**Kick-off memo: six-axis industrial robot arm**

Our customers palletise, pack and tend machines with loads that our small arms can't lift. We need a floor-mounted six-axis industrial robot arm for them. Volume is 600 a year. Aim for a works cost under 9,000 dollars, without the cabinet.

**Work**
- Payload 25 kg. Reach 1840 mm, from the base's turning axis to the wrist centre.
- The wrist bears 50 N·m about the forearm's roll axis, 50 N·m about the bend axis and 30 N·m about the tool axis.
- The arm serves points all round itself, with no blind sector.
- Wrist bend at least 120° each way; tool turn at least 300° each way.
- Speeds, base to tool, at least 180, 180, 250, 320, 360 and 580°/s.
- Repeatability ±0.1 mm.
- It holds its load when power fails, and still knows its position after a month switched off.

**Place**
- Dust and water jets: IP65.
- Mass at most 225 kg. Customers move it by forklift, with forks up to 100 x 45 mm.

**What it must fit**
- Floor: four M16 bolts, 280 x 210 mm apart.
- Tool face: ISO 9409-1-50-4-M6.
- Our existing cabinet, which runs six 200 V servo axes with 24 V brakes. Its two cables, power and signal, end in size 10 B rectangular hoods.
- A 10 mm air line enters at the base and must be available at the elbow.

**Service**
- Grease, and any belts or batteries, are changed on site, without taking the arm's joints apart.

Processes and suppliers are open.

---

**What the arm has to carry**

The payload weighs 250 N. The 50 N·m allowed about the bend axis puts its centre 50 / 250 = 200 mm from that axis. The worst holding case is the arm stretched level. The worst tilting case is a fast start or stop in that pose.

**Decisions**

1. **Link lengths.** The shoulder stands 160 mm ahead of the base axis, and the upper arm is 820 long. The forearm's roll axis runs 160 above the elbow, and the wrist is 845 along it. Reach is 160 + 820 + √(160² + 845²) = 1840 mm. The 160 rise lets the elbow's round housing (radius 81) and the roll barrel (radius 75) lie one above the other.

2. **An upper arm on one side only.** An arm on both sides would need a second bearing at each joint and about twice the casting. The J2 and J3 cycloidal reducers have their own angular contact bearings, so one side is enough. The motors lie on the axes, on the other side.

3. **No balancer.** At full stretch the payload asks 250 x 1.88 = 470 N·m of J2. The arm's own weight adds about 600, by estimate.
   - J2: a 9.8 N·m motor x 145.61 x 0.8 gives 1140 N·m.
   - J3: about 390 N·m is needed, and 4.9 x 105 x 0.8 gives 410.
   - A spring balancer would relieve J2, but it adds mass and cost for a load that, by this estimate, the motor can hold.
   - Twelve M10 screws tie the arm to J2. At 50 kN each and a friction of 0.15 they hold 12 x 50 x 0.15 x 62 = 5600 N·m, against a peak of 2690.

4. **A hollow J1.** All cables and the air line must pass the turning base. A motor on the axis would block them, so it stands 99 mm aside. Gears of 28 and 104 teeth drive a hollow 36.75:1 reducer, 136.5:1 in all. A guard tube of 45 bore carries the harness. J2 and J3 have solid reducers, which suits the cost aim; the cables pass them in an outside conduit.

5. **A J1 stop that moves.** A fixed block 19 wide and a finger 22 thick, at radius 146, would leave (19 + 22) / 146 rad = 16° blind. Instead, the finger pushes a sliding dog onto a polyurethane ring and stops just past 180° either way. J1's peak torque puts 1225 / 0.146 = 8.4 kN on the finger.

6. **A wrist without motors.** A 60-frame motor is 118 long. Ahead of the wrist it would use up the 85 mm that the 50 N·m leaves between flange and load centre, and its leads would flex at J5. So the J5 and J6 motors lie across the forearm. J5 has a belt and an 80:1 strain wave unit. J6's belt turns a shaft through the J5 bearing stub, and mitre gears turn the corner to a 50:1 unit. With no lead to twist, J6 can turn 360° each way.

7. **Roll drive beside its axis.** The J5 and J6 leads go through J4, so its motor sits 50.9 mm below the axis. It drives a hollow 50:1 unit by a 20:36 belt, 90:1 in all.

   | Axis | Rated torque | Asked |
   |---|---|---|
   | J4 | 80 N·m | 50 |
   | J5 | 61 N·m | 50 |
   | J6 | 33 N·m | 30 |

8. **J4's bearing sets the ramps.** It allows 580 N·m of tilt in running. Forearm and payload put about 280 on it at rest, with the load at the flange. Each °/s² of J2 adds about 0.85, so 340°/s² brings it to 280 + 289 = 569. J3 is held to 660°/s². Axes that move together have to share this margin. A larger unit would need a thicker barrel and forearm.

9. **Iron up to the elbow, aluminium beyond.** Aluminium is 2.4 times less stiff than ductile iron. The upper arm's 9 mm wall would become about 22 for the same stiffness. That saves only a tenth of the mass and takes the conduit's room. The forearm is different: its closed 6 mm tube sees about 850 000 / (π x 66² x 6) = 10 MPa in an emergency stop, though the stress beside the side windows has still to be worked out, and iron there would weigh 2.6 times as much, at the end where J2 has little torque left.

10. **One pilot and one diamond pin per joint.** Two round locators would fight over small errors of spacing. The pilot centres, and the pin only clocks. There are 16 pins. Screw friction carries the torque.

11. **Cables that bend but don't slide.** The harness makes a loose 550 mm turn in the base, which takes up J1. The conduit, 26 outside, starts on the turret and is clamped at both ends of the upper arm. A free arc serves J3. The leads through J4 twist over 250 mm between a gland and a clamp.

12. **Position memory.** A lithium cell in the base feeds the six encoders. Its board rides on a hatch cover, so cover and cell come out together. The cell and its holder aren't in the model yet.

**How 600 a year are made**

- Base, turret, upper arm, elbow, forearm and wrist body: cored sand castings, with about 3 mm of stock on most machined faces. Die-casting tools wouldn't pay at this volume, nor could they form the closed hollows.
- Side covers and elbow cover: thin aluminium sand castings with milled rims.
- Fork loops, flat covers and motor plates: laser-cut steel; only the loops are bent.
- Gaskets: die-cut nitrile.
- J1 gears: hobbed 16MnCr5, case-hardened, then ground on their seats.
- Shafts, stub, nose, pulleys and tool flange: turned.
- Bought: motors with brake and absolute encoder, reducers, bearings, belts, mitre gears, seals and connectors.
- To serve the cost aim, six axes share three motor sizes, J5 and J6 share one motor plate, both sides of the forearm share one cover, and five pulleys are alike.

**Order of assembly**

1. Fit the stop dog to the base. Build ring, J1 reducer, centre gear and turret as one unit. Screw it to the base from below, then fit the J1 motor.
2. Fit the J2 reducer and motor, then the upper arm.
3. Build the elbow with its J3 drive on the bench, and screw it on.
4. Add the forearm with the J4 reducer. Fit the J4 belt and motor through the elbow hatch.
5. Set the wrist body in the fork. Fit the J5 reducer, stub, nose, J6 reducer and tool flange, then both motors and belts.
6. Pull in and clamp the harness, grease, close the covers and set the zero marks with a pin gauge.

**Service**

- The J5 and J6 belts are under the side covers, and the J4 belt is behind the elbow hatch.
- Eight plugs serve the grease of J1, J2, J3 and the mitre gears. The strain wave units are sealed.

**Check against the brief**

| Target | Verdict |
|---|---|
| 25 kg | Not shown yet: J2 and J3 use over 90 % of their rated torque (1070 of 1140 and 390 of 410 N·m), on estimated weights. These have to be worked out from the model and the motors' heating measured; if the margin goes, larger drives are needed. Long holds belong to the brakes. A load centred 200 mm from the bend axis puts 280 + 21 = 301 N·m on J4's bearing at rest, and each °/s² of J2 then adds 0.95. At 340°/s² that would be 624, over the 580 allowed, so for such loads the controller must hold J2 to 280°/s² (301 + 266 = 567) and J3, at 0.51 each, to 530°/s² (301 + 270 = 571). The model still has 340 and 660, and the lower ramps need those weights too |
| 1840 mm | Met, 1840 |
| Wrist 50 / 50 / 30 N·m | Met, 80 / 61 / 33 rated |
| No blind sector | Met, ±180° |
| Bend 120°, tool 300° | Met, 135° and 360° |
| Speeds | Met: 204, 206, 285, 360, 409, 654°/s. J3 is the tightest: 285 / 6 x 105 = 4990 rpm of 5000 |
| ±0.1 mm | To be tested. J1's gear play of 0.16 mm alone moves the wrist about 0.1 mm from side to side at full reach |
| Holds on power loss | To be tested; every motor has a spring-applied brake |
| A month switched off | Met by calculation: 0.3 mA x 720 h = 216 mAh, a small part of an AA lithium cell; the cell and its holder have still to be added to the model |
| IP65 | To be tested, including the bare motors of J1 to J3 |
| 225 kg | Met, 203 kg |
| Forks 100 x 45 | Met for size, openings 110 x 57; the lift is to be tested |
| Floor, tool face, hoods, air | Met: four M16 holes 280 x 210 apart; four M6 on a 50 circle, pilot 31.5; two size 10 B sockets; 10 mm air fittings on base and elbow cover |
| Cabinet | Met for 200 V axes and 24 V brakes; whether its drivers give J2's 18 A, and 54 A at peak, is to be checked |
| Service on site | Met for belts, battery and the grease of J1 to J3; missed for the mitre gears, whose single plug only refills their room, so that they need a second one as an outlet; missed for the three strain wave units, whose grease can't be changed in place. Before release they must give way to units with a grease inlet and outlet within reach from outside or behind a cover, which may cost more and adds openings to seal. Where the ports lie, and whether new grease drives out the old, has to be worked out and tried with a supplier. J5's can open behind the side cover and J6's to the outside, but J4's unit sits against the elbow's inner wall and needs sealed ways through it toward the hatch |
| 9,000 dollars | Not costed yet, and to be priced before release; sand castings, solid J2 and J3 reducers and shared parts serve it |

**Trade-offs accepted**

- A run into J1's stop at full speed bends the finger; finger and buffer ring are then replaced. By estimate it bends 42° and stays behind the dog; that has to be proved before release, with the motor still driving.
- The buffers of J2 and J3 catch only a slow overrun; the controller guards their ranges. That can't stay, since a control fault could drive the arm past them into someone: before release, both joints need stops that halt it from full speed with 25 kg, a need that is missed so far. J1's bearing sets how hard J2 may be halted. It allows 3920 N·m of tilt, and 2690 at J2 tilts it with 3120, as the shoulder stands 160 ahead. That leaves J2 about 3920 x 2690 / 3120 = 3380 N·m, of which the level arm and its load take 1070 at rest. They have about 60 + 88 = 148 kg·m² about J2, by estimate, so the other 2310 N·m allow 15.6 rad/s², or 890°/s². J4's bearing then has 301 + 0.95 x 890 = 1147 N·m, within its static rating of about 3400. So J2's stop has to yield over about 206² / (2 x 890) = 24°. That is 52 mm at the buffers' radius of 126, and they are only 8 high; J3 needs about as many degrees. The yielding parts, the lugs that bear their force and the range they cost have to be worked out. The model doesn't have these stops or the mitre gears' second plug yet, and it still has the three sealed strain wave units that must be replaced.
- J6 turns a little when J5 moves, and the controller must correct it.
- An emergency stop loads J4's bearing with an estimated 850 N·m, above its running limit but a quarter of its static rating of about 3400.

design.py (build123d, millimetres) builds the pieces and their assembly, and ends with product, the parts list, where each made piece names the folder of its shop programs. Its other words: bodies: what moves as one, the first standing still; joins: how the copies of a body hold; joints: a tree, each at 0 in the pose drawn; stops: copies that meet at the end of a range; couples: gears, screws, belts and cables; followers: pushed along until they touch; cables: drawn only; order: each copy with the way it comes from, and how far; show: about six seconds of the product at work; stands: false if it is held, hung or bolted down; mounted: what a wall, door or bench holds; pushed: stays until it is moved on; yearly: how many are made in a year; spec: the ratings, loads, sizes and flows of such a product; drives: what moves each axis; tools: tool points with their payload. Part 1 of 5:

FILE: design.py
"""Six-axis industrial robot arm: 25 kg at 1840 mm. Millimetres and degrees."""
import math
from functools import cache
from typing import NamedTuple

from build123d import *


# ---------------------------------------------------------------- axes
SHOULDER_X, SHOULDER_Z = 160, 440
ARM_LENGTH, ELBOW_RISE, FOREARM_LENGTH, FLANGE_X = 820, 160, 845, 115
ARM_LEAN, FOREARM_PITCH = 15, 9

SHOULDER = Pos(SHOULDER_X, 0, SHOULDER_Z)
ARM = SHOULDER * Rot(0, -ARM_LEAN, 0)
ELBOW = ARM * Pos(0, 0, ARM_LENGTH) * Rot(0, ARM_LEAN - FOREARM_PITCH, 0)
FOREARM = ELBOW * Pos(0, 0, ELBOW_RISE)
WRIST = FOREARM * Pos(FOREARM_LENGTH, 0, 0)

# ---------------------------------------------------------------- shop standards
DRAFT, STOCK, LEAD_IN = 1.5, 3, 0.5
JOURNAL_PRESS, SMALL_PRESS = 0.02, 0.01  # of a ball bearing's turning ring: m5, and m5 under 25 across
RING_PLAY = 0.02  # its standing ring slides: H7 or g6
CORD, SQUEEZED, GROOVE_WIDTH = 1.5, 0.8, 1.4  # the thin O-rings' cord; any O-ring's groove, in cords
GASKET, GASKET_GAP = 1, 0.8
PITCH, FINE_PITCH = {3: 0.5, 4: 0.7, 5: 0.8, 6: 1, 8: 1.25, 10: 1.5, 12: 1.75}, 1.5  # plugs, glands and air fittings have the fine one
TAP_DRILL = {3: 2.5, 4: 3.3, 5: 4.2, 6: 5, 8: 6.8, 10: 8.5, 12: 10.2}
CLEAR = {3: 3.4, 4: 4.5, 5: 5.5, 6: 6.6, 8: 9, 10: 11, 12: 13.5, 16: 18}
HEAD = {3: (5.5, 2.5), 4: (7, 3), 5: (8.5, 4), 6: (10, 5), 8: (13, 6), 10: (16, 8), 12: (18, 10)}  # ISO 4762: head, key
WASHER = (6.4, 12, 1.6)  # ISO 7089, under the M6 heads that bear on aluminium
SEALING_RING = (4.2, 7.9, 1)  # DIN 7603 A 4 x 8, under the heads of the J5 stub's screws, whose holes pass inside its lip seal
POINT = 1 / math.tan(math.radians(59))  # a 118 degree drill point's length over its radius
WAYS = {"+X": ((1, 0, 0), (0, 1, 0)), "-X": ((-1, 0, 0), (0, -1, 0)), "+Y": ((0, 1, 0), (-1, 0, 0)),
        "-Y": ((0, -1, 0), (1, 0, 0)), "+Z": ((0, 0, 1), (1, 0, 0)), "-Z": ((0, 0, -1), (1, 0, 0))}
CENTRE = [(0, 0)]


class Holes(NamedTuple):
    """Drilled or reamed holes that enter a face; tapped if thread gives a depth. sink: a counterbore above the face (d, height)."""
    face: Plane
    points: list
    d: float
    depth: float
    thread: float = 0
    sink: tuple = ()
    reamed: bool = False
    fine: bool = False

    @property
    def pitch(self):
        return FINE_PITCH if self.fine else PITCH[self.d]

    @property
    def core(self):
        return self.d - FINE_PITCH if self.fine else TAP_DRILL[self.d] if self.thread else self.d


class Bore(NamedTuple):
    """A round seat sunk into a face, with a lead-in chamfer."""
    face: Plane
    d: float
    depth: float
    lead: float = 0


def spigot_r(pilot):
    """The radius of what slides into a pilot bore; the play comes off it."""
    return (pilot - (0.03 if pilot <= 100 else 0.1)) / 2


def facing(way, x=0, y=0, z=0):
    """The plane through a point that looks along +X, -Y and so on."""
    return Plane((x, y, z), z_dir=WAYS[way][0], x_dir=WAYS[way][1])


def polar(r, angle):
    return r * math.cos(math.radians(angle)), r * math.sin(math.radians(angle))


def circle_of(count, diameter, start=0):
    return tuple(polar(diameter / 2, start + 360 * k / count) for k in range(count))


def ring_of(sizes, diameter, start=0):
    """Named lanes (x, y, size) round a circle, of which each takes a share by its size."""
    lanes, total = {}, sum(sizes.values())
    for name, d in sizes.items():
        lanes[name] = (*polar(diameter / 2, start + 180 * d / total), d)
        start += 360 * d / total
    return lanes


def corners_of(width, height):
    return [(i * width / 2, j * height / 2) for i in (-1, 1) for j in (-1, 1)]


def tapped(face, points, size, thread, sink=(), run_out=3):
    """A run-out of two pitches takes a bottoming tap; it keeps a hole blind in a wall that seals."""
    return Holes(face, points, size, thread + run_out * PITCH[size], thread, sink)


def port(face, size, thread, depth, sink=()):
    """The fine thread of a plug, a gland or an air fitting."""
    return Holes(face, CENTRE, size, depth, thread, sink, fine=True)


def places(holes, lift=0):
    """Where the screws of a hole pattern bear: on its face, or on what lies lift thick upon it."""
    return [holes.face.location * Pos(x, y, lift) for x, y in holes.points]


def o_ring_step(face, spigot, cord=2):
    """The step at a pilot's mouth in which an O-ring is squeezed by a fifth."""
    return Bore(face, spigot + 2 * GROOVE_WIDTH * cord, SQUEEZED * cord)


def sealed_pilot(face, d, depth, cord=CORD):
    """The step of a thin O-ring, and the pilot bore behind it."""
    step = o_ring_step(face, d, cord)
    return [step, Bore(face.offset(-step.depth), d, depth, LEAD_IN)]


# ---------------------------------------------------------------- modelling helpers
def outline(*corners):
    """A polygon; a third number rounds that corner."""
    with BuildSketch() as sketch:
        with BuildLine():
            Polyline([c[:2] for c in corners], close=True)
        make_face()
        for corner in corners:
            if len(corner) > 2 and corner[2]:
                fillet(sketch.vertices().sort_by_distance((*corner[:2], 0))[0], corner[2])
    face = sketch.face()
    return face if face.normal_at().Z > 0 else -face


def box_outline(x0, x1, y0, y1, r):
    return outline((x0, y0, r), (x1, y0, r), (x1, y1, r), (x0, y1, r))


def centred(width, height, r, x=0, y=0):
    return box_outline(x - width / 2, x + width / 2, y - height / 2, y + height / 2, r)


def egg(r0, r1, apart):
    """The outline round two circles, the second at y = apart."""
    angle = math.degrees(math.asin((r0 - r1) / apart))
    (x0, y0), (x1, y1) = polar(r0, angle), polar(r1, angle)
    with BuildSketch() as sketch:
        with BuildLine():
            ThreePointArc((-x0, y0), (0, -r0), (x0, y0))
            Line((x0, y0), (x1, apart + y1))
            ThreePointArc((x1, apart + y1), (0, apart + r1), (-x1, apart + y1))
            Line((-x1, apart + y1), (-x0, y0))
        make_face()
    return sketch.face()


def stadium(x0, x1, r):
    """A slot along x between two centres."""
    return egg(r, r, x1 - x0).rotate(Axis.Z, -90).translate((x0, 0))


def spun(profile, on=Plane.XY):
    """A solid of revolution about a plane's normal, from corners (radius, height)."""
    with BuildPart() as part:
        revolve(Plane.XZ * outline(*profile), Axis.Z)
    return part.solid().transform_shape(on.reverse_transform)


def rod(d, z0, z1, on=Plane.XY, bore=0):
    return spun([(bore / 2, z0), (d / 2, z0), (d / 2, z1), (bore / 2, z1)], on)


def prism(sketch, on, height, draft=0, edge=0):
    """A sketch raised from a plane, with draft and a rounded top edge."""
    with BuildPart() as part:
        extrude(on * sketch, height, taper=draft)
        if edge:
            fillet(part.faces().sort_by(Axis(on.origin, on.z_dir))[-1].edges(), edge)
    return part.solid()


def drawn(sketch, right, left, edge=0, parting=0, draft=DRAFT):
    """A side view (x, z) drawn both ways along y from the mould's parting."""
    with BuildPart() as part:
        add(prism(sketch, facing("-Y", y=parting), parting - right, draft, edge))
        add(prism(-sketch.mirror(Plane.YZ) if sketch.mirror(Plane.YZ).normal_at().Z < 0 else sketch.mirror(Plane.YZ),
                  facing("+Y", y=parting), left - parting, draft, edge))
    return part.solid()


def cut(*solids):
    add(list(solids), mode=Mode.SUBTRACT)


def drill(*patterns):
    for holes in patterns:
        core = holes.core / 2
        sink_r, sink_h = (holes.sink[0] / 2, holes.sink[1]) if holes.sink else (0, 0)
        profile = [(0, sink_h), *([(sink_r, sink_h), (sink_r, 0)] if holes.sink else []), (holes.d / 2, 0)]
        if holes.thread:
            profile += [(holes.d / 2, -holes.thread), (core, -holes.thread)]
        tool = spun([*profile, (core, -holes.depth), (0, -holes.depth - POINT * core)])
        cut(*[tool.moved(place) for place in places(holes)])


def bore(*seats):
    for face, d, depth, lead in seats:
        mouth = [(d / 2 + lead, 0), (d / 2, -lead)] if lead else [(d / 2, 0)]
        cut(spun([(0, 0), *mouth, (d / 2, -depth), (0, -depth)], face))


def skim(face, sketch, height=2 * STOCK):
    """Takes the stock off a face, within a sketch."""
    cut(prism(sketch, face, height))


def disc(d):
    return Face(Wire.make_circle(d / 2))


def oval(half_a, half_b, fullness, lean=0):
    """A section with a along x and b along y: 2 is an ellipse, 10 nearly square. lean drafts it away from x = 0."""
    turns = [math.pi / 2 * k / 600 for k in range(601)]
    fine = []
    for t in turns:
        r = (math.sin(t) ** fullness + abs(math.cos(t)) ** fullness) ** (-1 / fullness)
        a = half_a * r * math.sin(t)
        fine.append(Vector(a, (half_b - a * math.tan(math.radians(lean))) * r * math.cos(t)))
    points = fine[::50]
    edges = []
    for i, j in ((1, 1), (1, -1), (-1, -1), (-1, 1)):
        ways = [Vector(i, -j * math.tan(math.radians(lean))) * (points[1] - points[0]).length, Vector(0, -j) * (points[-1] - points[-2]).length]
        edges.append(Edge.make_spline([(i * p.X, j * p.Y) for p in points], ways, parameters=list(range(13)), scale=False))
    return Wire(edges)


# ---------------------------------------------------------------- servo motors, with brake and absolute encoder
class Servo(NamedTuple):
    frame: float
    pilot: float
    pilot_height: float
    bolt_circle: float
    screw: int
    flange: float
    shaft: float
    shaft_length: float
    key: float
    key_length: float
    end_screw: int
    stator: float
    brake: float
    encoder: float
    cap: float
    plug: float
    seal: float = 0  # the outside of its shaft's oil seal, if it faces grease

    @property
    def keyway_top(self):
        """From the axis to the roof of a hub's keyway, DIN 6885."""
        return self.shaft / 2 + 0.4 * self.key + 0.4


SERVO_130 = Servo(130, 110, 5, 145, 8, 14, 22, 55, 6, 36, 8, 160, 28, 32, 90, 40, 47)  # J2; pilot, bolt circle and shaft of the 130 frame
SERVO_100 = Servo(100, 95, 5, 115, 6, 10, 19, 45, 6, 28, 6, 120, 42, 18, 86, 24, 40)  # J1 and J3; the 100 frame
SERVO_60 = Servo(60, 50, 3, 70, 5, 7, 14, 30, 5, 16, 0, 66, 30, 22, 56, 11)  # J4, J5 and J6; the 60 frame
MOTOR_SEAL_WIDTH = 7
TIE_BOLTS, MOTOR_STUDS = corners_of(58, 91), (-92, -104)  # of the 100 frame: heads behind its brake, and two studs on a rib


def motor_points(servo):
    return circle_of(4, servo.bolt_circle, 45)


# ---------------------------------------------------------------- two-stage cycloidal reducers, insides
# Sizes 120 (hollow), 125 and 42, with the flanges, bolt circles, ratios and ratings of those sizes.
class Cycloid(NamedTuple):
    """Heights run from the motor side of the case's flange toward the output."""
    flange: float
    thick: float
    points: tuple
    screw: int
    spigot: float
    rear: float
    nose: float
    carrier: float
    out: float
    out_points: tuple
    out_screw: int
    sleeve: float
    stem: float
    step: float
    ratio: float


J1_UNIT = Cycloid(250, 22, circle_of(16, 233, -3.75), 10, 199, 32, 30, 176, 38, circle_of(9, 142, 2), 12, 73, 52, 8, 36.75)
J2_UNIT = Cycloid(221, 20, circle_of(16, 202), 10, 182, 23, 45, 150, 55,
                  tuple(polar(62, 90 + group + a) for group in (0, 120, 240) for a in (-33, -11, 11, 33)), 10, 38, 24, 12, 145.61)
J3_UNIT = Cycloid(159, 13, circle_of(16, 145, 11.25), 6, 128, 18, 37, 112, 45,
                  tuple(polar(42, 90 + side * a) for side in (-1, 1) for a in (18, 54, 90, 150)), 10, 32, 20, 2, 105)
MOTOR_BACK = 50  # from a solid reducer's seat to its motor's face
INPUT_TIP = {J2_UNIT: 44, J3_UNIT: 33}
CRANK_CIRCLE, CRANK_BORE = 96, 16  # the three crank bores of J1's carrier, which are open to the grease

# ---------------------------------------------------------------- base
BASE_TOP, BASE_DECK, FOOT_HEIGHT, FOOT_R = 128, 105, 22, 41
FEET = [(x, y) for x in (-120, 160) for y in (-105, 105)]  # M16 floor bolts
BELL = [(15, -127, 156, 122, 2.7), (30, -125, 144, 121.5, 2.5), (55, -123, 133, 121, 2.25),
        (90, -121, 124, 120, 2.08), (BASE_TOP + STOCK, -119, 119, 119, 2)]  # z, rear, front, half width, fullness
BOX_REAR, BOX_HALF, BOX_TOP, BOX_MIDDLE = -176, 64, 127, 67
BOX_WINDOW = (97, 90, 5)
# J1's hard stop: the turret's finger pushes a dog along a hardened pin onto a buffer ring, and so stops one degree past 180 either way.
# J1's peak torque is 8.4 kN there. It squeezes a ring by 30 % and bends the finger with 300 N m; a ring takes 45 J, a run at 40 degrees a second.
# The finger yields at 1500 N m. A run at full speed and reach, 1160 J, bends it 42 degrees, still behind the dog; finger and ring are then replaced.
FINGER_X, FINGER_D, FINGER_LENGTH, FINGER_BOSS = 146, 22, 48, 40
FINGER_SHANK, FINGER_GROOVE, FINGER_SCREW = 44, (20, 7, 24), (6, 8)  # in its socket; the set screw's groove: diameter, width, height
STOP_PAD_Z, STOP_PIN_Z, STOP_LUG_WIDTH, STOP_GAP, STOP_OUTSIDE = 129, 142, 34, 88, 122
STOP_LUG_TOP = 154
STOP_PIN, STOP_RING, DOG, DOG_TOP, DOG_HOLE = (16, 120), (32, 24, 12), (31.75, 19.05), 168, 16.5
DOG_TRAVEL, STOP_PAD = (STOP_GAP - DOG[1]) / 2 - STOP_RING[2], (STOP_LUG_WIDTH + 20, STOP_GAP, 10, -FINGER_X)
LOOP_PAD_Y, LOOP_PAD_TOP, LOOP_REAR, LOOP_FRONT = 124, 52, -77, 117
LOOP_PLATE, LOOP_BEND, LOOP_TIP, LOOP_Z = 9.53, 12, 272, (4, 97)
LOOP_WINDOW = (143, 256, 21, 78)
LOOP_FOOT, LOOP_FOOT_TOP, LOOP_KNEE, LOOP_HOLE, LOOP_HOLE_Z = 64, 40, 42, 47, (16, 39)
LOOP_PADS = [(LOOP_REAR + 22, LOOP_REAR + LOOP_FOOT), (LOOP_FRONT - LOOP_FOOT, LOOP_FRONT - 22)]
CARRIER_Z = 124
TUBE_D, TUBE_BORE, TUBE_FLANGE, TUBE_FLANGE_HEIGHT, TUBE_O_RING, TUBE_TOP = 52, 45, 59, 4, 53, 274  # J1 guard tube
PLUG_SIZE, PLUG_COLLAR, PLUG_HEIGHT, PLUG_LENGTH, PLUG_SEAT = 12, 17, 4.5, 10.5, 20  # DIN 908 with its sealing ring
PLATE, SOCKET_PLATE, PLATE_HALF = 3.42, 4.76, 60  # covers and connector plate
PLATE_POINTS = [(y, z) for y in (-54, 0, 54) for z in (-52, 52)]
SOCKET_Y, SOCKET_CUTOUT, SOCKET_POINTS, SOCKET_DEPTH = 30, (35, 60), corners_of(32, 83), 18  # bulkhead housing of size 10 B
LEVER_WIDTH, LEVER_PIVOT, LEVER_PEG = 57, (20, 16, 6), (22, 47, 7)  # over its pins; their places and diameters: shut, a lever is past centre
LEVER_CHEEK = (22.5, 25)  # its inner and outer face, from the housing's middle
HOOD_PANEL, HOOD_SEAM = [(17, 62), (29, 72), (29, 96)], 72  # half of the panel sunk into a hood's flank: along it, and out from the plate
HATCH_FACE = facing("+Y", -141, BOX_HALF - 4, 76)  # battery hatch
HATCH, HATCH_WINDOW, HATCH_POINTS = (58, 90), (40, 68), corners_of(26, 80)
BOARD, BOARD_R, BOARD_THICK, BOARD_POINTS, BOARD_PLUG, STANDOFF = (38, 64), 9, 1.6, corners_of(29, 55), (-13.5, -10), 8
CELL_PEGS = [(6, 23.2), (-6, -23.2)]  # of an AA cell holder

# Seats and tapped holes
BASE_TOP_FACE = facing("+Z", z=BASE_TOP)
BASE_SEATS = [Bore(BASE_TOP_FACE, J1_UNIT.carrier, BASE_TOP - CARRIER_Z, LEAD_IN),
              Bore(facing("+Z", z=CARRIER_Z), TUBE_FLANGE + 0.2, TUBE_FLANGE_HEIGHT, LEAD_IN)]
FLOOR_HOLES = Holes(facing("+Z", z=FOOT_HEIGHT - 1.5), FEET, CLEAR[16], FOOT_HEIGHT + 1, sink=(32, 2))
CARRIER_HOLES = Holes(facing("-Z", z=BASE_DECK + 1), J1_UNIT.out_points, CLEAR[J1_UNIT.out_screw], 20, sink=(20, 2))
LOOP_HOLES = [tapped(facing(way, y=side * LOOP_PAD_Y), [(-side * x, z) for x in (LOOP_REAR + LOOP_HOLE, LOOP_FRONT - LOOP_HOLE) for z in LOOP_HOLE_Z],
                     10, 13)
              for way, side in (("-Y", -1), ("+Y", 1))]
BOX_FACE = facing("-X", BOX_REAR, 0, BOX_MIDDLE)
PLATE_HOLES = tapped(BOX_FACE, PLATE_POINTS, 5, 8)
BONDING_HOLE = tapped(facing("-Y", -145, -BOX_HALF - 0.5, 46), CENTRE, 5, 7, run_out=2)  # on the box's flank, for the user's earth strap
STOP_PIN_HOLE = Holes(facing("-Y", -FINGER_X, -STOP_OUTSIDE / 2, STOP_PIN_Z), CENTRE, STOP_PIN[0] - 0.02, STOP_OUTSIDE + 1, reamed=True)
HATCH_HOLES = tapped(HATCH_FACE, HATCH_POINTS, 4, 7)
HATCH_SEAT, HATCH_WALL = (HATCH[0] + 2, HATCH[1] + 2), 18
FLOOR_COVER_D, FLOOR_POINTS, ROOM_R = 226, circle_of(6, 214, 30), 101
FLOOR_RECESS = Bore(facing("-Z"), FLOOR_COVER_D + 2, 9)
FLOOR_COVER_HOLES = tapped(FLOOR_RECESS.face.offset(-FLOOR_RECESS.depth), FLOOR_POINTS, 4, 7)


def radial(r, angle, z):
    return Plane((*polar(r, angle), z), z_dir=(*polar(1, angle), 0), x_dir=(*polar(1, angle + 90), 0))


def plug_hole(face, height=3):
    return port(face, PLUG_SIZE, PLUG_LENGTH + 2.5, PLUG_LENGTH + 7, (PLUG_SEAT, height))


# J1's grease goes in at the turret's deck and down through the reducer. It leaves by the carrier's crank bores, inside its O-ring,
# into a ring groove in the base's seat, and from there by two risers and ways to the plugs
DRAIN_ANGLES, DRAIN_Z, DRAIN_R, DRAIN_GROOVE = (-62, 18), 115, CRANK_CIRCLE / 2 - 3, (12.7, 2.5)
BASE_PLUGS = [plug_hole(radial(119, a, DRAIN_Z)) for a in DRAIN_ANGLES]
DRAINS = [Holes(radial(119, a, DRAIN_Z), CENTRE, 8, 119 - DRAIN_R) for a in DRAIN_ANGLES]
AIR_SIZE, AIR_INLET_ANGLE = 16, 80  # bulkhead fittings of the 10 mm air line
AIR_INLET_HOLE = port(radial(118, AIR_INLET_ANGLE, 72), AIR_SIZE, 16, 18, (24, 6))
CONDUIT_D, CONDUIT_Y = 26, -8


class Clamp(NamedTuple):
    """A hinged clamp on a foot: its bore when shut, its outside, the height of its axis and the distance between its screws."""
    bore: float
    outside: float
    axis: float
    apart: float

    @property
    def points(self):
        return [(-self.apart / 2, 0), (self.apart / 2, 0)]


# A holder squeezes the conduit itself. The clamps squeeze a split rubber insert, which has a hole for each lead.
CLAMP_LENGTH, CLAMP_SQUEEZE = 34, 0.5
HOLDER = Clamp(CONDUIT_D - CLAMP_SQUEEZE, 35, 18, 48)
BASE_CLAMP, LEAD_CLAMP, BUNDLE_CLAMP = Clamp(39, 47, 24, 60), HOLDER._replace(bore=26, axis=48), HOLDER._replace(bore=19)
BASE_HOLDER_HOLES = tapped(facing("-Z", -90, 0, 72).rotated((0, 0, 90)), BASE_CLAMP.points, 5, 11)
EARTH_HOLE = tapped(facing("-Z", -72, 0, BASE_DECK + 1), CENTRE, 6, 11, (16, 2))
DRAIN_RISERS = Holes(facing("+Z", z=CARRIER_Z), [polar(CRANK_CIRCLE / 2, a) for a in DRAIN_ANGLES], 6, CARRIER_Z - DRAIN_Z)

# ---------------------------------------------------------------- J1 ring and gears
RING_D, RING_BOTTOM, RING_TOP, RING_BORE = J1_UNIT.flange, CARRIER_Z + J1_UNIT.out, 204, J1_UNIT.spigot
J1_PLACE = facing("-Z", z=RING_BOTTOM)
RING_HOLES = Holes(J1_PLACE, J1_UNIT.points, CLEAR[J1_UNIT.screw], RING_TOP - RING_BOTTOM + 2)
RING_STEPS = [o_ring_step(face, RING_BORE) for face in (J1_PLACE, facing("+Z", z=RING_TOP))]
MODULE, GEAR_TEETH, PINION_TEETH, BACKLASH = 1.5, 104, 28, 0.08
GEAR_Z, GEAR_WIDTH, GEAR_BORE, GEAR_PILOT, GEAR_POINTS = 230, 18, 55, 72, circle_of(6, 100)
GEAR_PILOT_DEPTH, GEAR_BEARING, GEAR_BEARING_Z = 4, (65, 85, 10), 250  # 6813
PINION_WIDTH, PINION_HUB, PINION_LENGTH = 20, 32, 43
J1_MOTOR_ANGLE, J1_MOTOR_Z = 105, 279
J1_MOTOR_FACE = facing("+Z", *polar(MODULE * (GEAR_TEETH + PINION_TEETH) / 2, J1_MOTOR_ANGLE), J1_MOTOR_Z)
TUBE_SEAL = (TUBE_D, 68, 8)
# A split frame on the deck clamps a flanged rubber bush round the conduit's end and the leads.
BUSH_Z, BUSH_TOP, FRAME_D, FRAME_THICK, FRAME_HUB, FRAME_POINTS = 286, 300, 80, 6, 54, circle_of(4, 69, 45)
BUSH_BOTTOM, BUSH_FLANGE, BUSH_NECK = 278, (60, 3), 47
J1_LANES = {"conduit": (0, CONDUIT_Y, CONDUIT_D), "earth": (-16.5, -0.5, 4), "J1 stator": (2.5, 11, 7), "J1 brake": (-3, 16.5, 4),
            "J1 encoder": (-5.5, 9, 5), "J2 stator": (12, 7, 8), "J2 brake": (8.5, 14.5, 4), "J2 encoder": (-12, 5.5, 5)}  # its holes: x, y and size
# The holes of the inserts in the base and on the turret's deck
HARNESS_LANES = {**{name: lane for name, lane in J1_LANES.items() if name != "conduit"}, "power": (7.5, -7, 13), "signal": (-6.5, -6.5, 11.5), "arm earth": (-1, -15, 2.4)}
DECK_LANES = {name: (x, y, J1_LANES[name][2]) for name, (x, y) in {
    "earth": (-5, 9), "J1 stator": (-3, -1), "J1 brake": (-9, -5), "J1 encoder": (-9, 3), "J2 stator": (6, -2), "J2 brake": (1, -9), "J2 encoder": (2, 7)}.items()}
# The leads in the conduit and their sizes. They lie in a ring round the air tube; those of the forearm go on through J4 in a ring of their own
CORES = {"earth": 2.4, "J3 stator": 6.5, "J3 brake": 2.4, "J3 encoder": 4.6, "J4 stator": 4.4, "J4 brake": 2.4, "J4 encoder": 4.6,
         "J6 encoder": 4.6, "J6 brake": 2.4, "J6 stator": 4.4, "J5 encoder": 4.6, "J5 brake": 2.4, "J5 stator": 4.4}
J4_CORES = ("J6 encoder", "J6 brake", "J6 stator", "earth", "J5 encoder", "J5 brake", "J5 stator")
CONDUIT_LANES, J4_LANES = ring_of(CORES, 16.5, -60), ring_of({name: CORES[name] for name in J4_CORES}, 11, 130)

# ---------------------------------------------------------------- turret
DECK_Z, DRUM_R, DRUM_TOP_R, CHAMBER_R, CHAMBER_TOP, SPIGOT_HEIGHT = 283, 126, 116, 86, 264, 4
HOUSING_R, HOUSING_RIGHT, HOUSING_LEFT, J2_SEAT_Y = 113, -45, 48, -25
CHIN = [(20, 226), (150, 236, 150), (226, 332, 300)]  # the underside's sweep up to the shoulder housing
APRON = [(14, -90), (24, -126, 6), (140, -108, 260), (228, HOUSING_RIGHT)]
CRADLE, CRADLE_TOP = [(150, DECK_Z + 1, 60), (194, 300, 30), (232, 348, 6)], 346
STRUT = [(-114, 272), (78, 514), (120, 450), (52, 432), (-40, 326, 25), (-44, 272)]
J2_LUG = (122, 158, 324, -96)  # x from, x to, top, y of its end
HOUSING_PAD = (30, 22, 3)  # on the housing's top: along x, along y, height
J2_PLACE = facing("-Y", SHOULDER_X, J2_SEAT_Y, SHOULDER_Z)
J2_MOTOR_FACE = facing("+Y", SHOULDER_X, J2_SEAT_Y + MOTOR_BACK, SHOULDER_Z)
TURRET_FOOT = facing("-Z", z=RING_TOP)
TURRET_BOSS = facing("-Z", z=GEAR_BEARING_Z + 1)
# Seats and tapped holes
TURRET_J1_SEATS = [Bore(TURRET_BOSS, GEAR_BEARING[1] + RING_PLAY, GEAR_BEARING[2] - 0.5, LEAD_IN),
                   Bore(TURRET_BOSS.offset(0.5 - GEAR_BEARING[2]), 78, 1),
                   Bore(TURRET_BOSS.offset(-0.5 - GEAR_BEARING[2]), TUBE_SEAL[1], TUBE_SEAL[2], LEAD_IN)]
TURRET_TUBE_HOLE = Bore(TURRET_BOSS, TUBE_D + 2, BUSH_Z - GEAR_BEARING_Z)
TURRET_J2_SEATS = [Bore(J2_PLACE.offset(J2_SEAT_Y - HOUSING_RIGHT), 2 * HOUSING_R + 2, J2_SEAT_Y - HOUSING_RIGHT),
                   o_ring_step(J2_PLACE, J2_UNIT.spigot), Bore(J2_PLACE.offset(-1.6), J2_UNIT.spigot, 24, LEAD_IN)]
TURRET_J2_MOTOR_SEATS = [Bore(J2_MOTOR_FACE.offset(23), 176, 23), o_ring_step(J2_MOTOR_FACE, SERVO_130.pilot),
                         Bore(J2_MOTOR_FACE.offset(-1.6), SERVO_130.pilot, 6, LEAD_IN)]
PINION_POCKET = Bore(J1_MOTOR_FACE, MODULE * (PINION_TEETH + 2) + 4, J1_MOTOR_Z - GEAR_Z + 1.5)  # milled with the motor's pilot, wall and floor
TURRET_J1_MOTOR_SEATS = [*sealed_pilot(J1_MOTOR_FACE, SERVO_100.pilot, 5), PINION_POCKET]
J1_MOTOR_PAD = box_outline(-54, 54, -54, 62, 10)
TURRET_RING_HOLES = tapped(TURRET_FOOT, J1_UNIT.points, J1_UNIT.screw, 18.3, run_out=2)
FRAME_HOLES = tapped(facing("+Z", z=BUSH_Z), FRAME_POINTS, 4, 9.5, run_out=2)
FINGER_SOCKET = Bore(facing("-Z", FINGER_X, 0, RING_TOP), FINGER_D, FINGER_SHANK, LEAD_IN)  # H7; the finger stops on its floor
FINGER_SCREW_HOLE = tapped(facing("+Y", FINGER_X, FINGER_BOSS / 2, RING_TOP + FINGER_GROOVE[2]), CENTRE, FINGER_SCREW[0], 12, run_out=2)
J2_CASE_HOLES = tapped(J2_PLACE, J2_UNIT.points, 10, 18)
J2_MOTOR_HOLES = tapped(J2_MOTOR_FACE, motor_points(SERVO_130), 8, 13, run_out=2)
J1_MOTOR_HOLES = tapped(J1_MOTOR_FACE, motor_points(SERVO_100), 6, 12)
TURRET_PLUGS = [port(facing("+Z", 0, -66, DECK_Z - 3), PLUG_SIZE, 19, 21, (PLUG_SEAT, 4)),
                port(facing("+Y", SHOULDER_X, J2_MOTOR_FACE.origin.Y, SHOULDER_Z + 76), PLUG_SIZE, 24, 26)]
TURRET_HOLDER_HOLES = tapped(facing("+Z", 59, 72, DECK_Z - 3), LEAD_CLAMP.points, 5, 8.5)  # for the J1 and J2 leads
HOLDER_PAD = [(100, 6), (-22, 6)]  # the ends of a flat, 50 wide
TURRET_EARTH_HOLE = tapped(TURRET_HOLDER_HOLES.face, [(-25, 20)], 6, 11)

# ---------------------------------------------------------------- upper arm: origin on J2, z toward J3
ARM_R, ARM_TOP_R, ARM_FLANK, ARM_WALL, ARM_PARTING = 104, 71, 1600, 9, -135
ARM_CROWN, ARM_CROWN_Z, ARM_CROWN_R = -201, 430, 3300
FLUTE_DEPTH, FLUTE_R, FLUTE_INSET = 2.7, 6600, 22  # a shallow panel sunk into the outer face; it fades out short of the pads
ARM_INSIDE = [(-126, -120), (-100, 110, 400), (-113, 450, 3000), (-98, 790, 500), (-98, 900)]  # y, z
J3_SEAT_Y = -45
J2_OUT_Y, J3_OUT_Y = J2_SEAT_Y - J2_UNIT.out, J3_SEAT_Y - J3_UNIT.out
SHOULDER_FLOOR, ELBOW_FLOOR = -104, -110
ARM_HUBS = [facing("+Y", y=J2_OUT_Y + 8), facing("+Y", y=J3_OUT_Y + 6, z=ARM_LENGTH)]
ARM_SEATS = [Bore(ARM_HUBS[0], J2_UNIT.carrier, 8, LEAD_IN), Bore(ARM_HUBS[1], J3_UNIT.carrier, 6, LEAD_IN)]
ARM_J2_HOLES = Holes(facing("-Y", y=J2_OUT_Y - 14), J2_UNIT.out_points, CLEAR[10], 15, sink=(18, 11))
ARM_J3_HOLES = Holes(facing("-Y", y=J3_OUT_Y - 14, z=ARM_LENGTH), J3_UNIT.out_points, CLEAR[10], 15, sink=(18, 7))
ARM_PADS = [facing("-Y", y=-203, z=199), facing("-Y", y=-207, z=675)]  # for the user's brackets
PAD, PAD_CAST_Y = (60, 22), -209  # cast level, with their stock
PAD_HOLES = [tapped(face, [(-20, 0), (20, 0)], 6, 10) for face in ARM_PADS]
HOLDER_Y, HOLDER_Z = -142, (87, ARM_LENGTH - 54)  # level, so that the conduit runs straight between them
HOLDER_HOLES = [tapped(facing("-Y", y=HOLDER_Y, z=z), HOLDER.points, 5, 11, (18, 3)) for z in HOLDER_Z]
ARM_EARTH_HOLE, OUTLET_AT = tapped(facing("-Y", 30, -123, 116), CENTRE, 6, 11, (18, 3)), 13  # on a post, fed from the shoulder's holder
ARM_PLUGS = [plug_hole(facing("-Y", y=-125)), plug_hole(facing("-Y", y=-119, z=ARM_LENGTH))]
ARM_GREASE_WAYS = [Holes(plug.face.offset(3), CENTRE, 8, 45) for plug in ARM_PLUGS]
BUFFER_D, BUFFER_HEIGHT, LUG_END = 20, 8, -72


def lug_face(z, r, angle, way, y, short=0):
    """A buffer's seat. Its tip lies on a ray that leaves a joint at an angle from +z toward +x, or short of it; way 1 looks toward greater angles."""
    along, across = polar(1, angle)
    ahead = Vector(along, 0, -across) * way
    return Plane(Vector(r * across, y, z + r * along) - ahead * (BUFFER_HEIGHT + short), z_dir=ahead, x_dir=(0, 1, 0))


# Each buffer meets a cast lug one or two degrees past a limit: J2 forward, J3 down, and on ears behind the hubs J2 back and J3 up
BUFFER_HOLES = [tapped(face, CENTRE, 6, 10) for face in (lug_face(0, 126, 19, 1, -86), lug_face(ARM_LENGTH, 108, 157, -1, -85),
                                                         lug_face(0, 126, -88, -1, -86, SHOULDER_X - J2_LUG[0]), lug_face(ARM_LENGTH, 105, -98, 1, -85))]
LUG_FEET = (-106, -106, -106, -112)  # the y on which each buffer's lug stands
EAR_ROOTS = [([(-64, 54), (-136, 54), (-136, 73), (-50, 100), (-20, 88)], LUG_END),  # their side views, and the y to which they rise
             ([(-56, ARM_LENGTH - 19), (-103, ARM_LENGTH - 25), (-100, ARM_LENGTH - 43), (-52, ARM_LENGTH - 62)], -94)]

# ---------------------------------------------------------------- elbow housing: origin on J3, x along the forearm
ELBOW_R, ELBOW_LEFT, NECK_HALF, ELBOW_ROOM_HALF, ELBOW_ROOM_FLOOR = 81, 38, 55, 46, 76
BARREL_R, HOOD_R, BARREL_X, ELBOW_FRONT = 70, 64, 126, 172
J4_R, J4_SWELL_X = 75, 146  # barrel and forearm swell by 5 round the J4 reducer
NECK_FRONT = [(78, 22), (95, 66, 70), (136, 98, 50), (160, 100)]
FIN_Z, FIN_X, REAR_FIN_X, PAD_X, TOP_PAD_Z = (131, 146, 161, 176), 90, -14, (49, 100), 238
GLAND_X, GLAND_Y, J3_LUG_Y = 64, -66, (-36, -92)
J3_LUG = [(84, 19), (118, 19), (116, 32), (94, 32), (82, 44)]  # radius and angle
HATCH_TILT = 22
ELBOW_HATCH = Plane((-28, 0, 143), z_dir=(-math.cos(math.radians(HATCH_TILT)), 0, math.sin(math.radians(HATCH_TILT))), x_dir=(0, -1, 0))
LID_HALF, LID_LOW, LID_HIGH, LID_HEIGHT, LID_WALL, LID_SEAT = 54, -85, 83, 22, 4, 5.2
LID_WINDOW, LID_FLAT = (43, -73, 71), box_outline(-67, 67, -109, 101, 37)
LID_POINTS = [(-28, -79), (28, -79), (-48, -30), (48, -30), (-48, 26), (48, 26), (0, 77)]
J3_PLACE = facing("-Y", y=J3_SEAT_Y)
J3_MOTOR_FACE = facing("+Y", y=J3_SEAT_Y + MOTOR_BACK)
# Hollow strain wave unit of size 32, the largest that the barrel takes. Its crossed roller bearing allows 580 N m in running (see RAMPS)
J4_SEAT_X, J4_WALL_X, J4_OUT_X, J4_ROOM_X = 134, 118, 178, 148
J4_CASE_D, J4_OUT_D, J4_OUT_THICK, J4_INPUT_D, J4_INPUT_BORE, J4_RATIO = 115, 142, 24, 45, 36, 50
J4_CASE_CIRCLE, J4_OUT_CIRCLE, J4_INPUT_POINTS = 76, 132, circle_of(6, 40.5)
J4_CASE_POINTS, J4_OUT_POINTS = circle_of(8, J4_CASE_CIRCLE, 22.5), circle_of(12, J4_OUT_CIRCLE, 15)
J4_FACE = facing("+X", ELBOW_FRONT, 0, ELBOW_RISE)
# Seats and tapped holes
ELBOW_J4_SEATS = [Bore(J4_FACE, J4_OUT_D + 1, ELBOW_FRONT - J4_ROOM_X),
                  Bore(J4_FACE.offset(J4_ROOM_X - ELBOW_FRONT), J4_CASE_D, J4_ROOM_X - J4_SEAT_X, LEAD_IN),
                  Bore(J4_FACE.offset(J4_SEAT_X - ELBOW_FRONT), J4_INPUT_D + 5, J4_SEAT_X - J4_WALL_X + 2)]
ELBOW_J3_SEATS = [o_ring_step(J3_PLACE, J3_UNIT.spigot), Bore(J3_PLACE.offset(-1.6), J3_UNIT.spigot, 19, LEAD_IN)]
ELBOW_J3_MOTOR_SEATS = [Bore(J3_MOTOR_FACE.offset(33), 138, 33), *sealed_pilot(J3_MOTOR_FACE, SERVO_100.pilot, 5)]
J3_CASE_HOLES = tapped(J3_PLACE, J3_UNIT.points, 6, 13.5)
J3_MOTOR_HOLES = tapped(J3_MOTOR_FACE, motor_points(SERVO_100), 6, 11.5)
J4_CASE_HOLES = Holes(facing("-X", J4_WALL_X + 1, 0, ELBOW_RISE), J4_CASE_POINTS, CLEAR[6], J4_SEAT_X - J4_WALL_X, sink=(13, 2))
ELBOW_EARTH_HOLE = Holes(J4_CASE_HOLES.face, [(2 - J4_CASE_CIRCLE / 2, 0)], 4, 11, 9.5, J4_CASE_HOLES.sink)
LID_HOLES = tapped(ELBOW_HATCH, LID_POINTS, 4, 7.2, run_out=2)
GLAND_HOLE = port(facing("-Y", GLAND_X, GLAND_Y, ELBOW_RISE), 32, 22, 24)
J3_GLAND_HOLE = port(facing("+Y", GLAND_X - 4, -GLAND_Y, ELBOW_RISE), 32, 22, 24)  # wide enough for the J3 motor's plugs
J3_GLAND_LANES = {"stator": (-3, 4.5, 7), "brake": (5.5, 3.5, 4), "encoder": (2, -5, 5)}  # its seal has a hole for each sleeved lead
TOP_PAD_HOLES = tapped(facing("+Z", z=TOP_PAD_Z), [(x, y) for x in PAD_X for y in (-26, 26)], 6, 9)
ELBOW_PLUG = plug_hole(facing("-Z", 0, -17.5, 2 - ELBOW_R))
ELBOW_GREASE_WAY = Holes(ELBOW_PLUG.face, CENTRE, 6, 23)
AIR_POINT, AIR_BOSS = (0, 34), 9  # the 10 mm air line's outlet

# ---------------------------------------------------------------- belt drives: 5 mm pitch, 9 mm wide
BELT_PITCH, BELT_WIDTH, BELT_BACK, PITCH_LINE, GROOVE_D, GROOVE_DEPTH = 5, 9, 1.6, 0.57, 3.3, 2.2
SMALL_TEETH, LARGE_TEETH, PULLEY_WIDTH, PULLEY_RIM, RIM_RISE = 20, 36, 13, 1.5, 2.4
LOOSE_RIM, STAKE = (24, 0.9), (0.5, 0.3)  # a small pulley's second rim: its seat and thickness; the bead that is staked over it
PULLEY_LIP = (35, 3)  # the large pulley is screwed to its shaft's end by a lip: bore and thickness
J4_CENTRES, J5_CENTRES, J6_CENTRES = 50.9, 250, 350  # belts 245-5M, 600-5M and 800-5M
MOTOR_PLATE, J4_PLATE, J5_PLATE = 4.76, (80, 60), (128, 62)
J4_PLATE_POINTS, J5_PLATE_POINTS, J4_TRAVEL, J5_TRAVEL = corners_of(68, 22), corners_of(106, 40), 4, 8
# A tongue of the J4 motor's plate holds a gland ahead of the guard tube: the leads twist only between it and the clamp in the forearm.
J4_TONGUE, J4_GLAND_SIZE = 19, (25, 6, 30, 16)  # half its width; thread, its length, across flats, height
J4_PULLEY_X, J5_PULLEY_Y, J5_MOTOR_Y = 97, 68, 51
J4_MOTOR_FACE = facing("+X", 84, 0, ELBOW_RISE - J4_CENTRES)
J4_PLATE_HOLES = tapped(facing("-X", 84 + MOTOR_PLATE, 0, ELBOW_RISE - J4_CENTRES), J4_PLATE_POINTS, 4, 9, (13, 3))
J5_MOTOR_FACE, J6_MOTOR_FACE = facing("+Y", FOREARM_LENGTH - J5_CENTRES, J5_MOTOR_Y), facing("-Y", FOREARM_LENGTH - J6_CENTRES, -J5_MOTOR_Y)

# ---------------------------------------------------------------- forearm: origin on J4 above J3
FOREARM_REAR, FOREARM_WALL, SIDE_Y, CHEEK_Y, CHEEK_BOSS_Y, CROTCH_R = 173, 6, 66, 52, 36, 128
FOREARM_ROWS = [(FOREARM_REAR - STOCK, J4_R, J4_R, 2), (200, J4_R, 74.5, 2.05), (240, 70.5, 67.5, 3.1), (275, 70, 63.5, 6),
                (310, 70, 62, 9.3), (345, 70, 61.5, 10), (380, 70, 61.5, 10)]  # x, half width, half height, fullness
COVER_REAR, COVER_R, COVER_SEAT, COVER_RIM, COVER_CROWN, COVER_WALL = 305, 55, 5.2, 10, 22, 4
COVER_PANEL = [(COVER_RIM - 1.5, 322, FOREARM_LENGTH, 46), (14.5, 375, FOREARM_LENGTH - 1, 41.5), (19, 430, FOREARM_LENGTH - 2, 36),
               (COVER_CROWN, 485, FOREARM_LENGTH - 3, 29)]  # height, the centres of its ends, half width; its inside clears the pulleys by 3.8
COVER_TIPS = [(COVER_REAR - 51, 0), (FOREARM_LENGTH + 51, 0)]  # a screw in each round end
COVER_POINTS = [(360 + 107.5 * k, z) for k in range(5) for z in (-49, 49)] + COVER_TIPS
WINDOW = (315, 655, 41)  # centres and half height of the side windows
# The bars under the motor plates are thinner than the windows' rims, and run into them, so that the rims feed them
BAR_WIDTH, BAR_DEPTH, BAR_STOCK, BARS_AT = 12, 15, 4, sorted({x for x, _ in J5_PLATE_POINTS})
CHEEK_FLANK = [(48.5, CHEEK_BOSS_Y), (54, 46), (60, CHEEK_Y)]  # of the bosses inside the fork: radius and y
# J5: a full-length strain wave unit of size 20 in the left cheek, and a bearing for the wrist's stub in the right one
J5_SEAT_Y, J5_OUT_Y, J5_FLANGE, J5_FLANGE_THICK, J5_SPIGOT, J5_OUT_D, J5_OUT_SPIGOT, J5_RATIO = 51, 30, 93, 10, 72, 54, (16, 6), 80
J5_CASE_CIRCLE, J5_OUT_POINTS, J5_CORD = 82, circle_of(8, 32, 22.5), 1
J5_CASE_POINTS = circle_of(8, J5_CASE_CIRCLE, 22.5)
STUB_BEARING, STUB_SEAL, STUB_BEARING_END, STUB_FLOAT = (65, 85, 10), (65, 80, 8), 57, 0.5  # 6813; the reducer alone locates the wrist along J5
OUTPUT_O_RING, J4_CASE_O_RING = {4: 120, 5: 45, 6: 20}, 106  # in the faces of the strain wave units
SIDES = [facing("-Y", y=-SIDE_Y), Plane((0, SIDE_Y, 0), z_dir=(0, 1, 0), x_dir=(1, 0, 0))]
COVER_HOLES = [tapped(side, COVER_POINTS, 4, 7.2, run_out=2) for side in SIDES]
STUB_FACE, J5_FACE = facing("-Y", FOREARM_LENGTH, -STUB_BEARING_END), facing("+Y", FOREARM_LENGTH, J5_SEAT_Y)
CHEEK_RECESSES = [Bore(face.offset(SIDE_Y - y), d, SIDE_Y - y)
                  for face, y, d in ((STUB_FACE, STUB_BEARING_END, STUB_BEARING[1] + 5), (J5_FACE, J5_SEAT_Y, J5_FLANGE + 1))]
STUB_SEAL_FACE = STUB_FACE.offset(-STUB_BEARING[2] - STUB_FLOAT)
STUB_SEATS = [Bore(STUB_FACE, STUB_BEARING[1] + RING_PLAY, STUB_BEARING[2] + STUB_FLOAT, LEAD_IN), Bore(STUB_SEAL_FACE, *STUB_SEAL[1:], LEAD_IN),
              Bore(STUB_SEAL_FACE.offset(-STUB_SEAL[2]), J5_SPIGOT + 2, 3.5)]
J5_CASE_SEATS = sealed_pilot(J5_FACE, J5_SPIGOT, J5_SEAT_Y - CHEEK_BOSS_Y, J5_CORD)
J5_CASE_HOLES = tapped(J5_FACE, J5_CASE_POINTS, 5, 11.2, run_out=2)

EARTH_PAD, FOREARM_EARTH_HOLE = (36, 20, 7, -7), tapped(facing("-Y", 712, -57, -27), CENTRE, 6, 11)  # under the right cover
J5_PLATE_HOLES, J6_PLATE_HOLES = (tapped(face, J5_PLATE_POINTS, 5, 11, run_out=2) for face in (J5_MOTOR_FACE, J6_MOTOR_FACE))
FOREARM_HOLDER_HOLES = Holes(Plane((360, -BUNDLE_CLAMP.axis, 0), z_dir=(0, 1, 0), x_dir=(0, 0, 1)), BUNDLE_CLAMP.points, 5, 15, 13)  # on a bar
J4_TUBE = (33, 29, 92, 42, 3)  # outside, bore, rear end, flange, its thickness; the motors' plugs pass through it
FOREARM_FACE = facing("-X", FOREARM_REAR)
FOREARM_SEATS = [Bore(FOREARM_FACE, J4_OUT_D, J4_OUT_X - FOREARM_REAR, LEAD_IN), Bore(facing("-X", J4_OUT_X), J4_TUBE[3] + 0.2, J4_TUBE[4], LEAD_IN)]
J4_OUT_HOLES = tapped(facing("-X", J4_OUT_X), J4_OUT_POINTS, 5, 12.5)

# ---------------------------------------------------------------- wrist: origin where J4, J5 and J6 meet
WRIST_R, WRIST_HALF, WRIST_FRONT, NOSE_FLANGE_D, NOSE_FRONT, NOSE_NOTCH = 48, 34, 68, 100, 77, (7, 3.5)
NOSE_CIRCLE, NOSE_START, NOSE_PILOT, NOSE_PILOT_X = 92.5, 15, 74, 62
NOSE_POINTS = circle_of(12, NOSE_CIRCLE, NOSE_START)
# J6: a full-length strain wave unit of size 20 stands on the nose.
J6_CASE_D, J6_CASE_CIRCLE, J6_COVER_X, J6_OUT_D, J6_OUT_X, J6_RATIO, TOOL_LIP = 90, 84, (99, 104), 58, 106, 50, 1.5
J6_CASE_POINTS, J6_OUT_POINTS = circle_of(12, J6_CASE_CIRCLE), circle_of(8, 50, 22.5)
J6_SPIGOT, J6_REAR_X, J6_HUB_X, HUB_SHAFT, FLAT = 66, 70, (72, 85), 10, 4.3
TOOL_D, TOOL_CIRCLE, TOOL_PILOT, TOOL_PILOT_DEPTH, TOOL_DOWEL = 63, 50, 31.5, 6, 6  # ISO 9409-1-50-4-M6
# J6's belt turns a shaft in the J5 stub, and mitre gears turn one in the nose. Both run in the same seats, measured from the wrist centre
MITRE_MODULE, MITRE_TEETH, MITRE_WIDTH, MITRE_HUB, MITRE_BORE, MITRE_BACK, MITRE_PIN, MITRE_PIN_AT = 1.25, 20, 6, 20, 8, 23, 3, 19
SHAFT_BEARING, SHAFT_BEARINGS_AT, SHAFT_SEAL, SHAFT_COLLAR, END_PLAY = (15, 32, 9), (27, 48), (15, 28, 7), 18, 0.1  # 6002
SNOUT_D, RETAINER, RETAINER_POINTS = 46, (28, 45), circle_of(4, 39, 45)
STUB_CIRCLE, STUB_COLLAR, STUB_HUB = 57, (70, 59), (40, 66)  # diameter and end
STUB_POINTS = circle_of(4, STUB_CIRCLE, 45)
WRIST_FACE, WRIST_WEB = facing("+X", WRIST_FRONT), facing("-Y", y=J5_OUT_Y - 7)
WRIST_SIDES = [facing("-Y", y=-WRIST_HALF), facing("+Y", y=WRIST_HALF)]
# Seats and tapped holes
WRIST_FRONT_SEATS = sealed_pilot(WRIST_FACE, NOSE_PILOT, 6)
WRIST_STUB_SEATS, WRIST_WEB_SEAT = sealed_pilot(WRIST_SIDES[0], SNOUT_D, 18), Bore(WRIST_WEB.offset(2), SNOUT_D - 1, 2)
WRIST_J5_SEAT = Bore(WRIST_SIDES[1], J5_OUT_D + 2, WRIST_HALF - J5_OUT_Y)
J5_PILOT_HOLE, J5_PILOT_MOUTH = Holes(WRIST_WEB, CENTRE, J5_OUT_SPIGOT[0], 9, reamed=True), Bore(facing("+Y", y=J5_OUT_Y), J5_OUT_SPIGOT[0], 1, LEAD_IN)
NOSE_HOLES, STUB_HOLES = tapped(WRIST_FACE, NOSE_POINTS, 3, 7.5, run_out=2), tapped(WRIST_SIDES[0], STUB_POINTS, 4, 11.2, run_out=2)
J5_OUT_HOLES = Holes(WRIST_WEB, J5_OUT_POINTS, CLEAR[6], 8)
WRIST_PLUG = plug_hole(facing("+Z", z=WRIST_R - 2))  # refills the mitre gears' room


# ---------------------------------------------------------------- zero marks
def zero_hole(face, depth=8, d=4):
    """Each joint has one on either side; a two-pin gauge enters both only at the axis' zero. It begins 2 above a cast face."""
    return Holes(face.offset(2), CENTRE, d, depth + 2, reamed=True)


J1_ZERO_ANGLE = 127.5  # between two of the ring's screws
BASE_ZERO, RING_ZERO = zero_hole(radial(119, J1_ZERO_ANGLE, 118)), zero_hole(radial(RING_D / 2, J1_ZERO_ANGLE, RING_BOTTOM + 10))
TURRET_ZERO = zero_hole(facing("+Z", SHOULDER_X, -HOUSING_PAD[1] / 2, SHOULDER_Z + HOUSING_R + HOUSING_PAD[2]))
ARM_ZEROS = [zero_hole(facing("+Z", 0, -86, 93)), zero_hole(Plane(facing("-Y", z=ARM_LENGTH).location * radial(ARM_TOP_R, 60, 156).location), 11, 10)]
ELBOW_ZEROS = [zero_hole(facing("-Y", 24, -NECK_HALF, 85), 6), zero_hole(facing("+Y", 140, J4_R - 1, ELBOW_RISE))]
FOREARM_ZEROS = [zero_hole(facing("+Y", 186, J4_R + 0.5)), zero_hole(facing("+Z", FOREARM_LENGTH, -50, 60))]
WRIST_ZERO = zero_hole(facing("+Z", 0, -25, WRIST_R))
NOSE_ZERO, TOOL_ZERO = zero_hole(radial(NOSE_FLANGE_D / 2, 0, 72.5), 4), zero_hole(radial(TOOL_D / 2, 0, 110.5), 6)

# ---------------------------------------------------------------- dowels: one clocks each piloted joint
DOWEL_LENGTH, DOWEL_FIT = {3: 8, 4: 8, 6: 12, 8: 16}, 0.02
# The pilot alone centres a joint. Its dowel has a diamond head, whose two lands bear along the bolt circle and leave it free along the radius.
DIAMOND_UNDER, DIAMOND_LAND, DIAMOND_ANGLE = 0.03, 1 / 6, 60  # the head under the shank's size; a land's width, in diameters; between two flats


class Dowel(NamedTuple):
    """A diamond pin, pressed into the piece behind its face, whose x is the pilot's radius. Its head stands in a sliding fit in the other piece."""
    face: Plane
    d: int
    proud: float

    @property
    def tight(self):
        return Holes(self.face, CENTRE, self.d - DOWEL_FIT, DOWEL_LENGTH[self.d] - self.proud + 1, reamed=True)

    def sliding(self, other=Plane.XY):
        """Its hole in the other piece, whose own frame lies on that plane."""
        return Holes(Plane(other.location.inverse() * self.face.location * Rot(180, 0, 0)), CENTRE, self.d + DOWEL_FIT, self.proud + 1, reamed=True)


def dowel(face, circle, angle, d, proud=0):
    return Dowel(Plane(face.location * Rot(0, 0, angle) * Pos(circle / 2, 0)), d, proud or DOWEL_LENGTH[d] / 2)


J1_CARRIER_DOWEL, J1_CASE_DOWEL = dowel(DRAIN_RISERS.face, 142, -18, 8), dowel(J1_PLACE, 233, 7.5, 6)
TURRET_DOWEL, GEAR_DOWEL = dowel(facing("+Z", z=RING_TOP), 233, -7.5, 6), dowel(Plane.XY, 100, 30, 6)
J2_CASE_DOWEL, J2_CARRIER_DOWEL = dowel(J2_PLACE, 202, 11.25, 6), dowel(facing("+Y", y=J2_OUT_Y), 124, -90, 8)
J3_CASE_DOWEL, J3_CARRIER_DOWEL = dowel(J3_PLACE, 145, 0, 6), dowel(facing("+Y", y=J3_OUT_Y, z=ARM_LENGTH), 84, -90, 6)
J4_CASE_DOWEL, J4_OUT_DOWEL = dowel(facing("+X", J4_SEAT_X, 0, ELBOW_RISE), J4_CASE_CIRCLE, 90, 4), dowel(J4_OUT_HOLES.face, J4_OUT_CIRCLE, 90, 4)
J5_CASE_DOWEL, J5_OUT_DOWEL = dowel(J5_FACE, J5_CASE_CIRCLE, 0, 4), dowel(facing("+Y", y=J5_OUT_Y), 40, 0, 3)
STUB_DOWEL, NOSE_DOWEL = dowel(facing("-Z", z=WRIST_HALF), STUB_CIRCLE, 180, 3), dowel(WRIST_FACE, NOSE_CIRCLE, 97.5, 3, 3)
J6_CASE_DOWEL, J6_OUT_DOWEL = dowel(facing("+Z", z=NOSE_FRONT), J6_CASE_CIRCLE, -97.5, 3), dowel(facing("-Z", z=J6_OUT_X), 50, 90, 4)
STUB_DOWEL_HOLE = STUB_DOWEL.sliding(Plane(facing("-Y").location.inverse()))


# ---------------------------------------------------------------- castings: each is a blank with its stock, less its cores
def bell():
    with BuildPart() as part:
        loft([Pos((x0 + x1) / 2, 0, z) * Face(oval((x1 - x0) / 2, half, n)) for z, x0, x1, half, n in BELL])
    return part.solid()


@cache
def base_blank():
    floor = facing("+Z", z=-STOCK)
    with BuildPart() as part:
        with BuildSketch(floor) as sole:
            add(box_outline(-128, 160, -122.5, 122.5, 30))
            add(box_outline(-140, -100, -100, 100, 0))
            with Locations(FEET):
                Circle(FOOT_R + 0.5)
            fillet([v for v in sole.vertices() if min(math.dist((v.X, v.Y), foot)
                                                      for foot in FEET) < FOOT_R + 1 and abs(v.Y) > 100 or v.X > 0 and abs(v.Y) < 70], 14)
        extrude(amount=FOOT_HEIGHT + STOCK, taper=DRAFT)
        fillet(part.faces().sort_by(Axis.Z)[-1].edges(), 2)
        add(bell())
        add(prism(box_outline(BOX_REAR - 6, -60, -BOX_HALF - 1, BOX_HALF + 1, 6), floor, BOX_TOP + STOCK, 1, 2))
        lid = facing("+Z", -FINGER_X, 0, BOX_TOP - 2)
        add(prism(centred(STOP_LUG_WIDTH - 1, STOP_GAP, 2), lid, STOP_PAD_Z - BOX_TOP + 4, DRAFT))
        lug = prism(box_outline(-STOP_LUG_WIDTH / 2, STOP_LUG_WIDTH / 2, STOP_GAP / 2 - STOCK, STOP_OUTSIDE / 2, 3), lid,
                    STOP_LUG_TOP - BOX_TOP + 2, DRAFT, 2)
        add([lug, lug.mirror(Plane.XZ)])
        for x0, x1 in LOOP_PADS:
            add(prism(box_outline(x0, x1, -LOOP_PAD_Y - STOCK, LOOP_PAD_Y + STOCK, 3), floor, LOOP_PAD_TOP + STOCK, DRAFT, 2))
    return part.solid()


@cache
def base_core():
    """The room under the deck, the connector box and the cable hole, with their prints."""
    with BuildPart() as part:
        add(spun([(0, -40), (ROOM_R - 3, -40), (ROOM_R, -STOCK), (ROOM_R, 30), (107, 60), (107, BASE_DECK, 10), (TUBE_BORE / 2, BASE_DECK),
                  (TUBE_BORE / 2, BASE_TOP + STOCK), (TUBE_BORE / 2 - 1, 160), (0, 160)]))
        add(prism(centred(*BOX_WINDOW), BOX_FACE.offset(-52), 62))
        add(prism(box_outline(-52, 52, -50, 35, 8), BOX_FACE.offset(-110), 94))
        add(prism(box_outline(BOX_REAR - 45, BOX_REAR - 7, -52, 52, 4), facing("+Z", z=-STOCK), BOX_MIDDLE + BOX_WINDOW[1] / 2 + 6, DRAFT))
        for place in places(BASE_HOLDER_HOLES):
            cut(spun([(0, 0), (8, 0), (9.5, -40), (0, -40)], Plane(place)))
        cut(*[rod(14, -13, 0, Plane(place)) for place in places(HATCH_HOLES) if place.position.Z < BOX_MIDDLE])
    return part.solid()
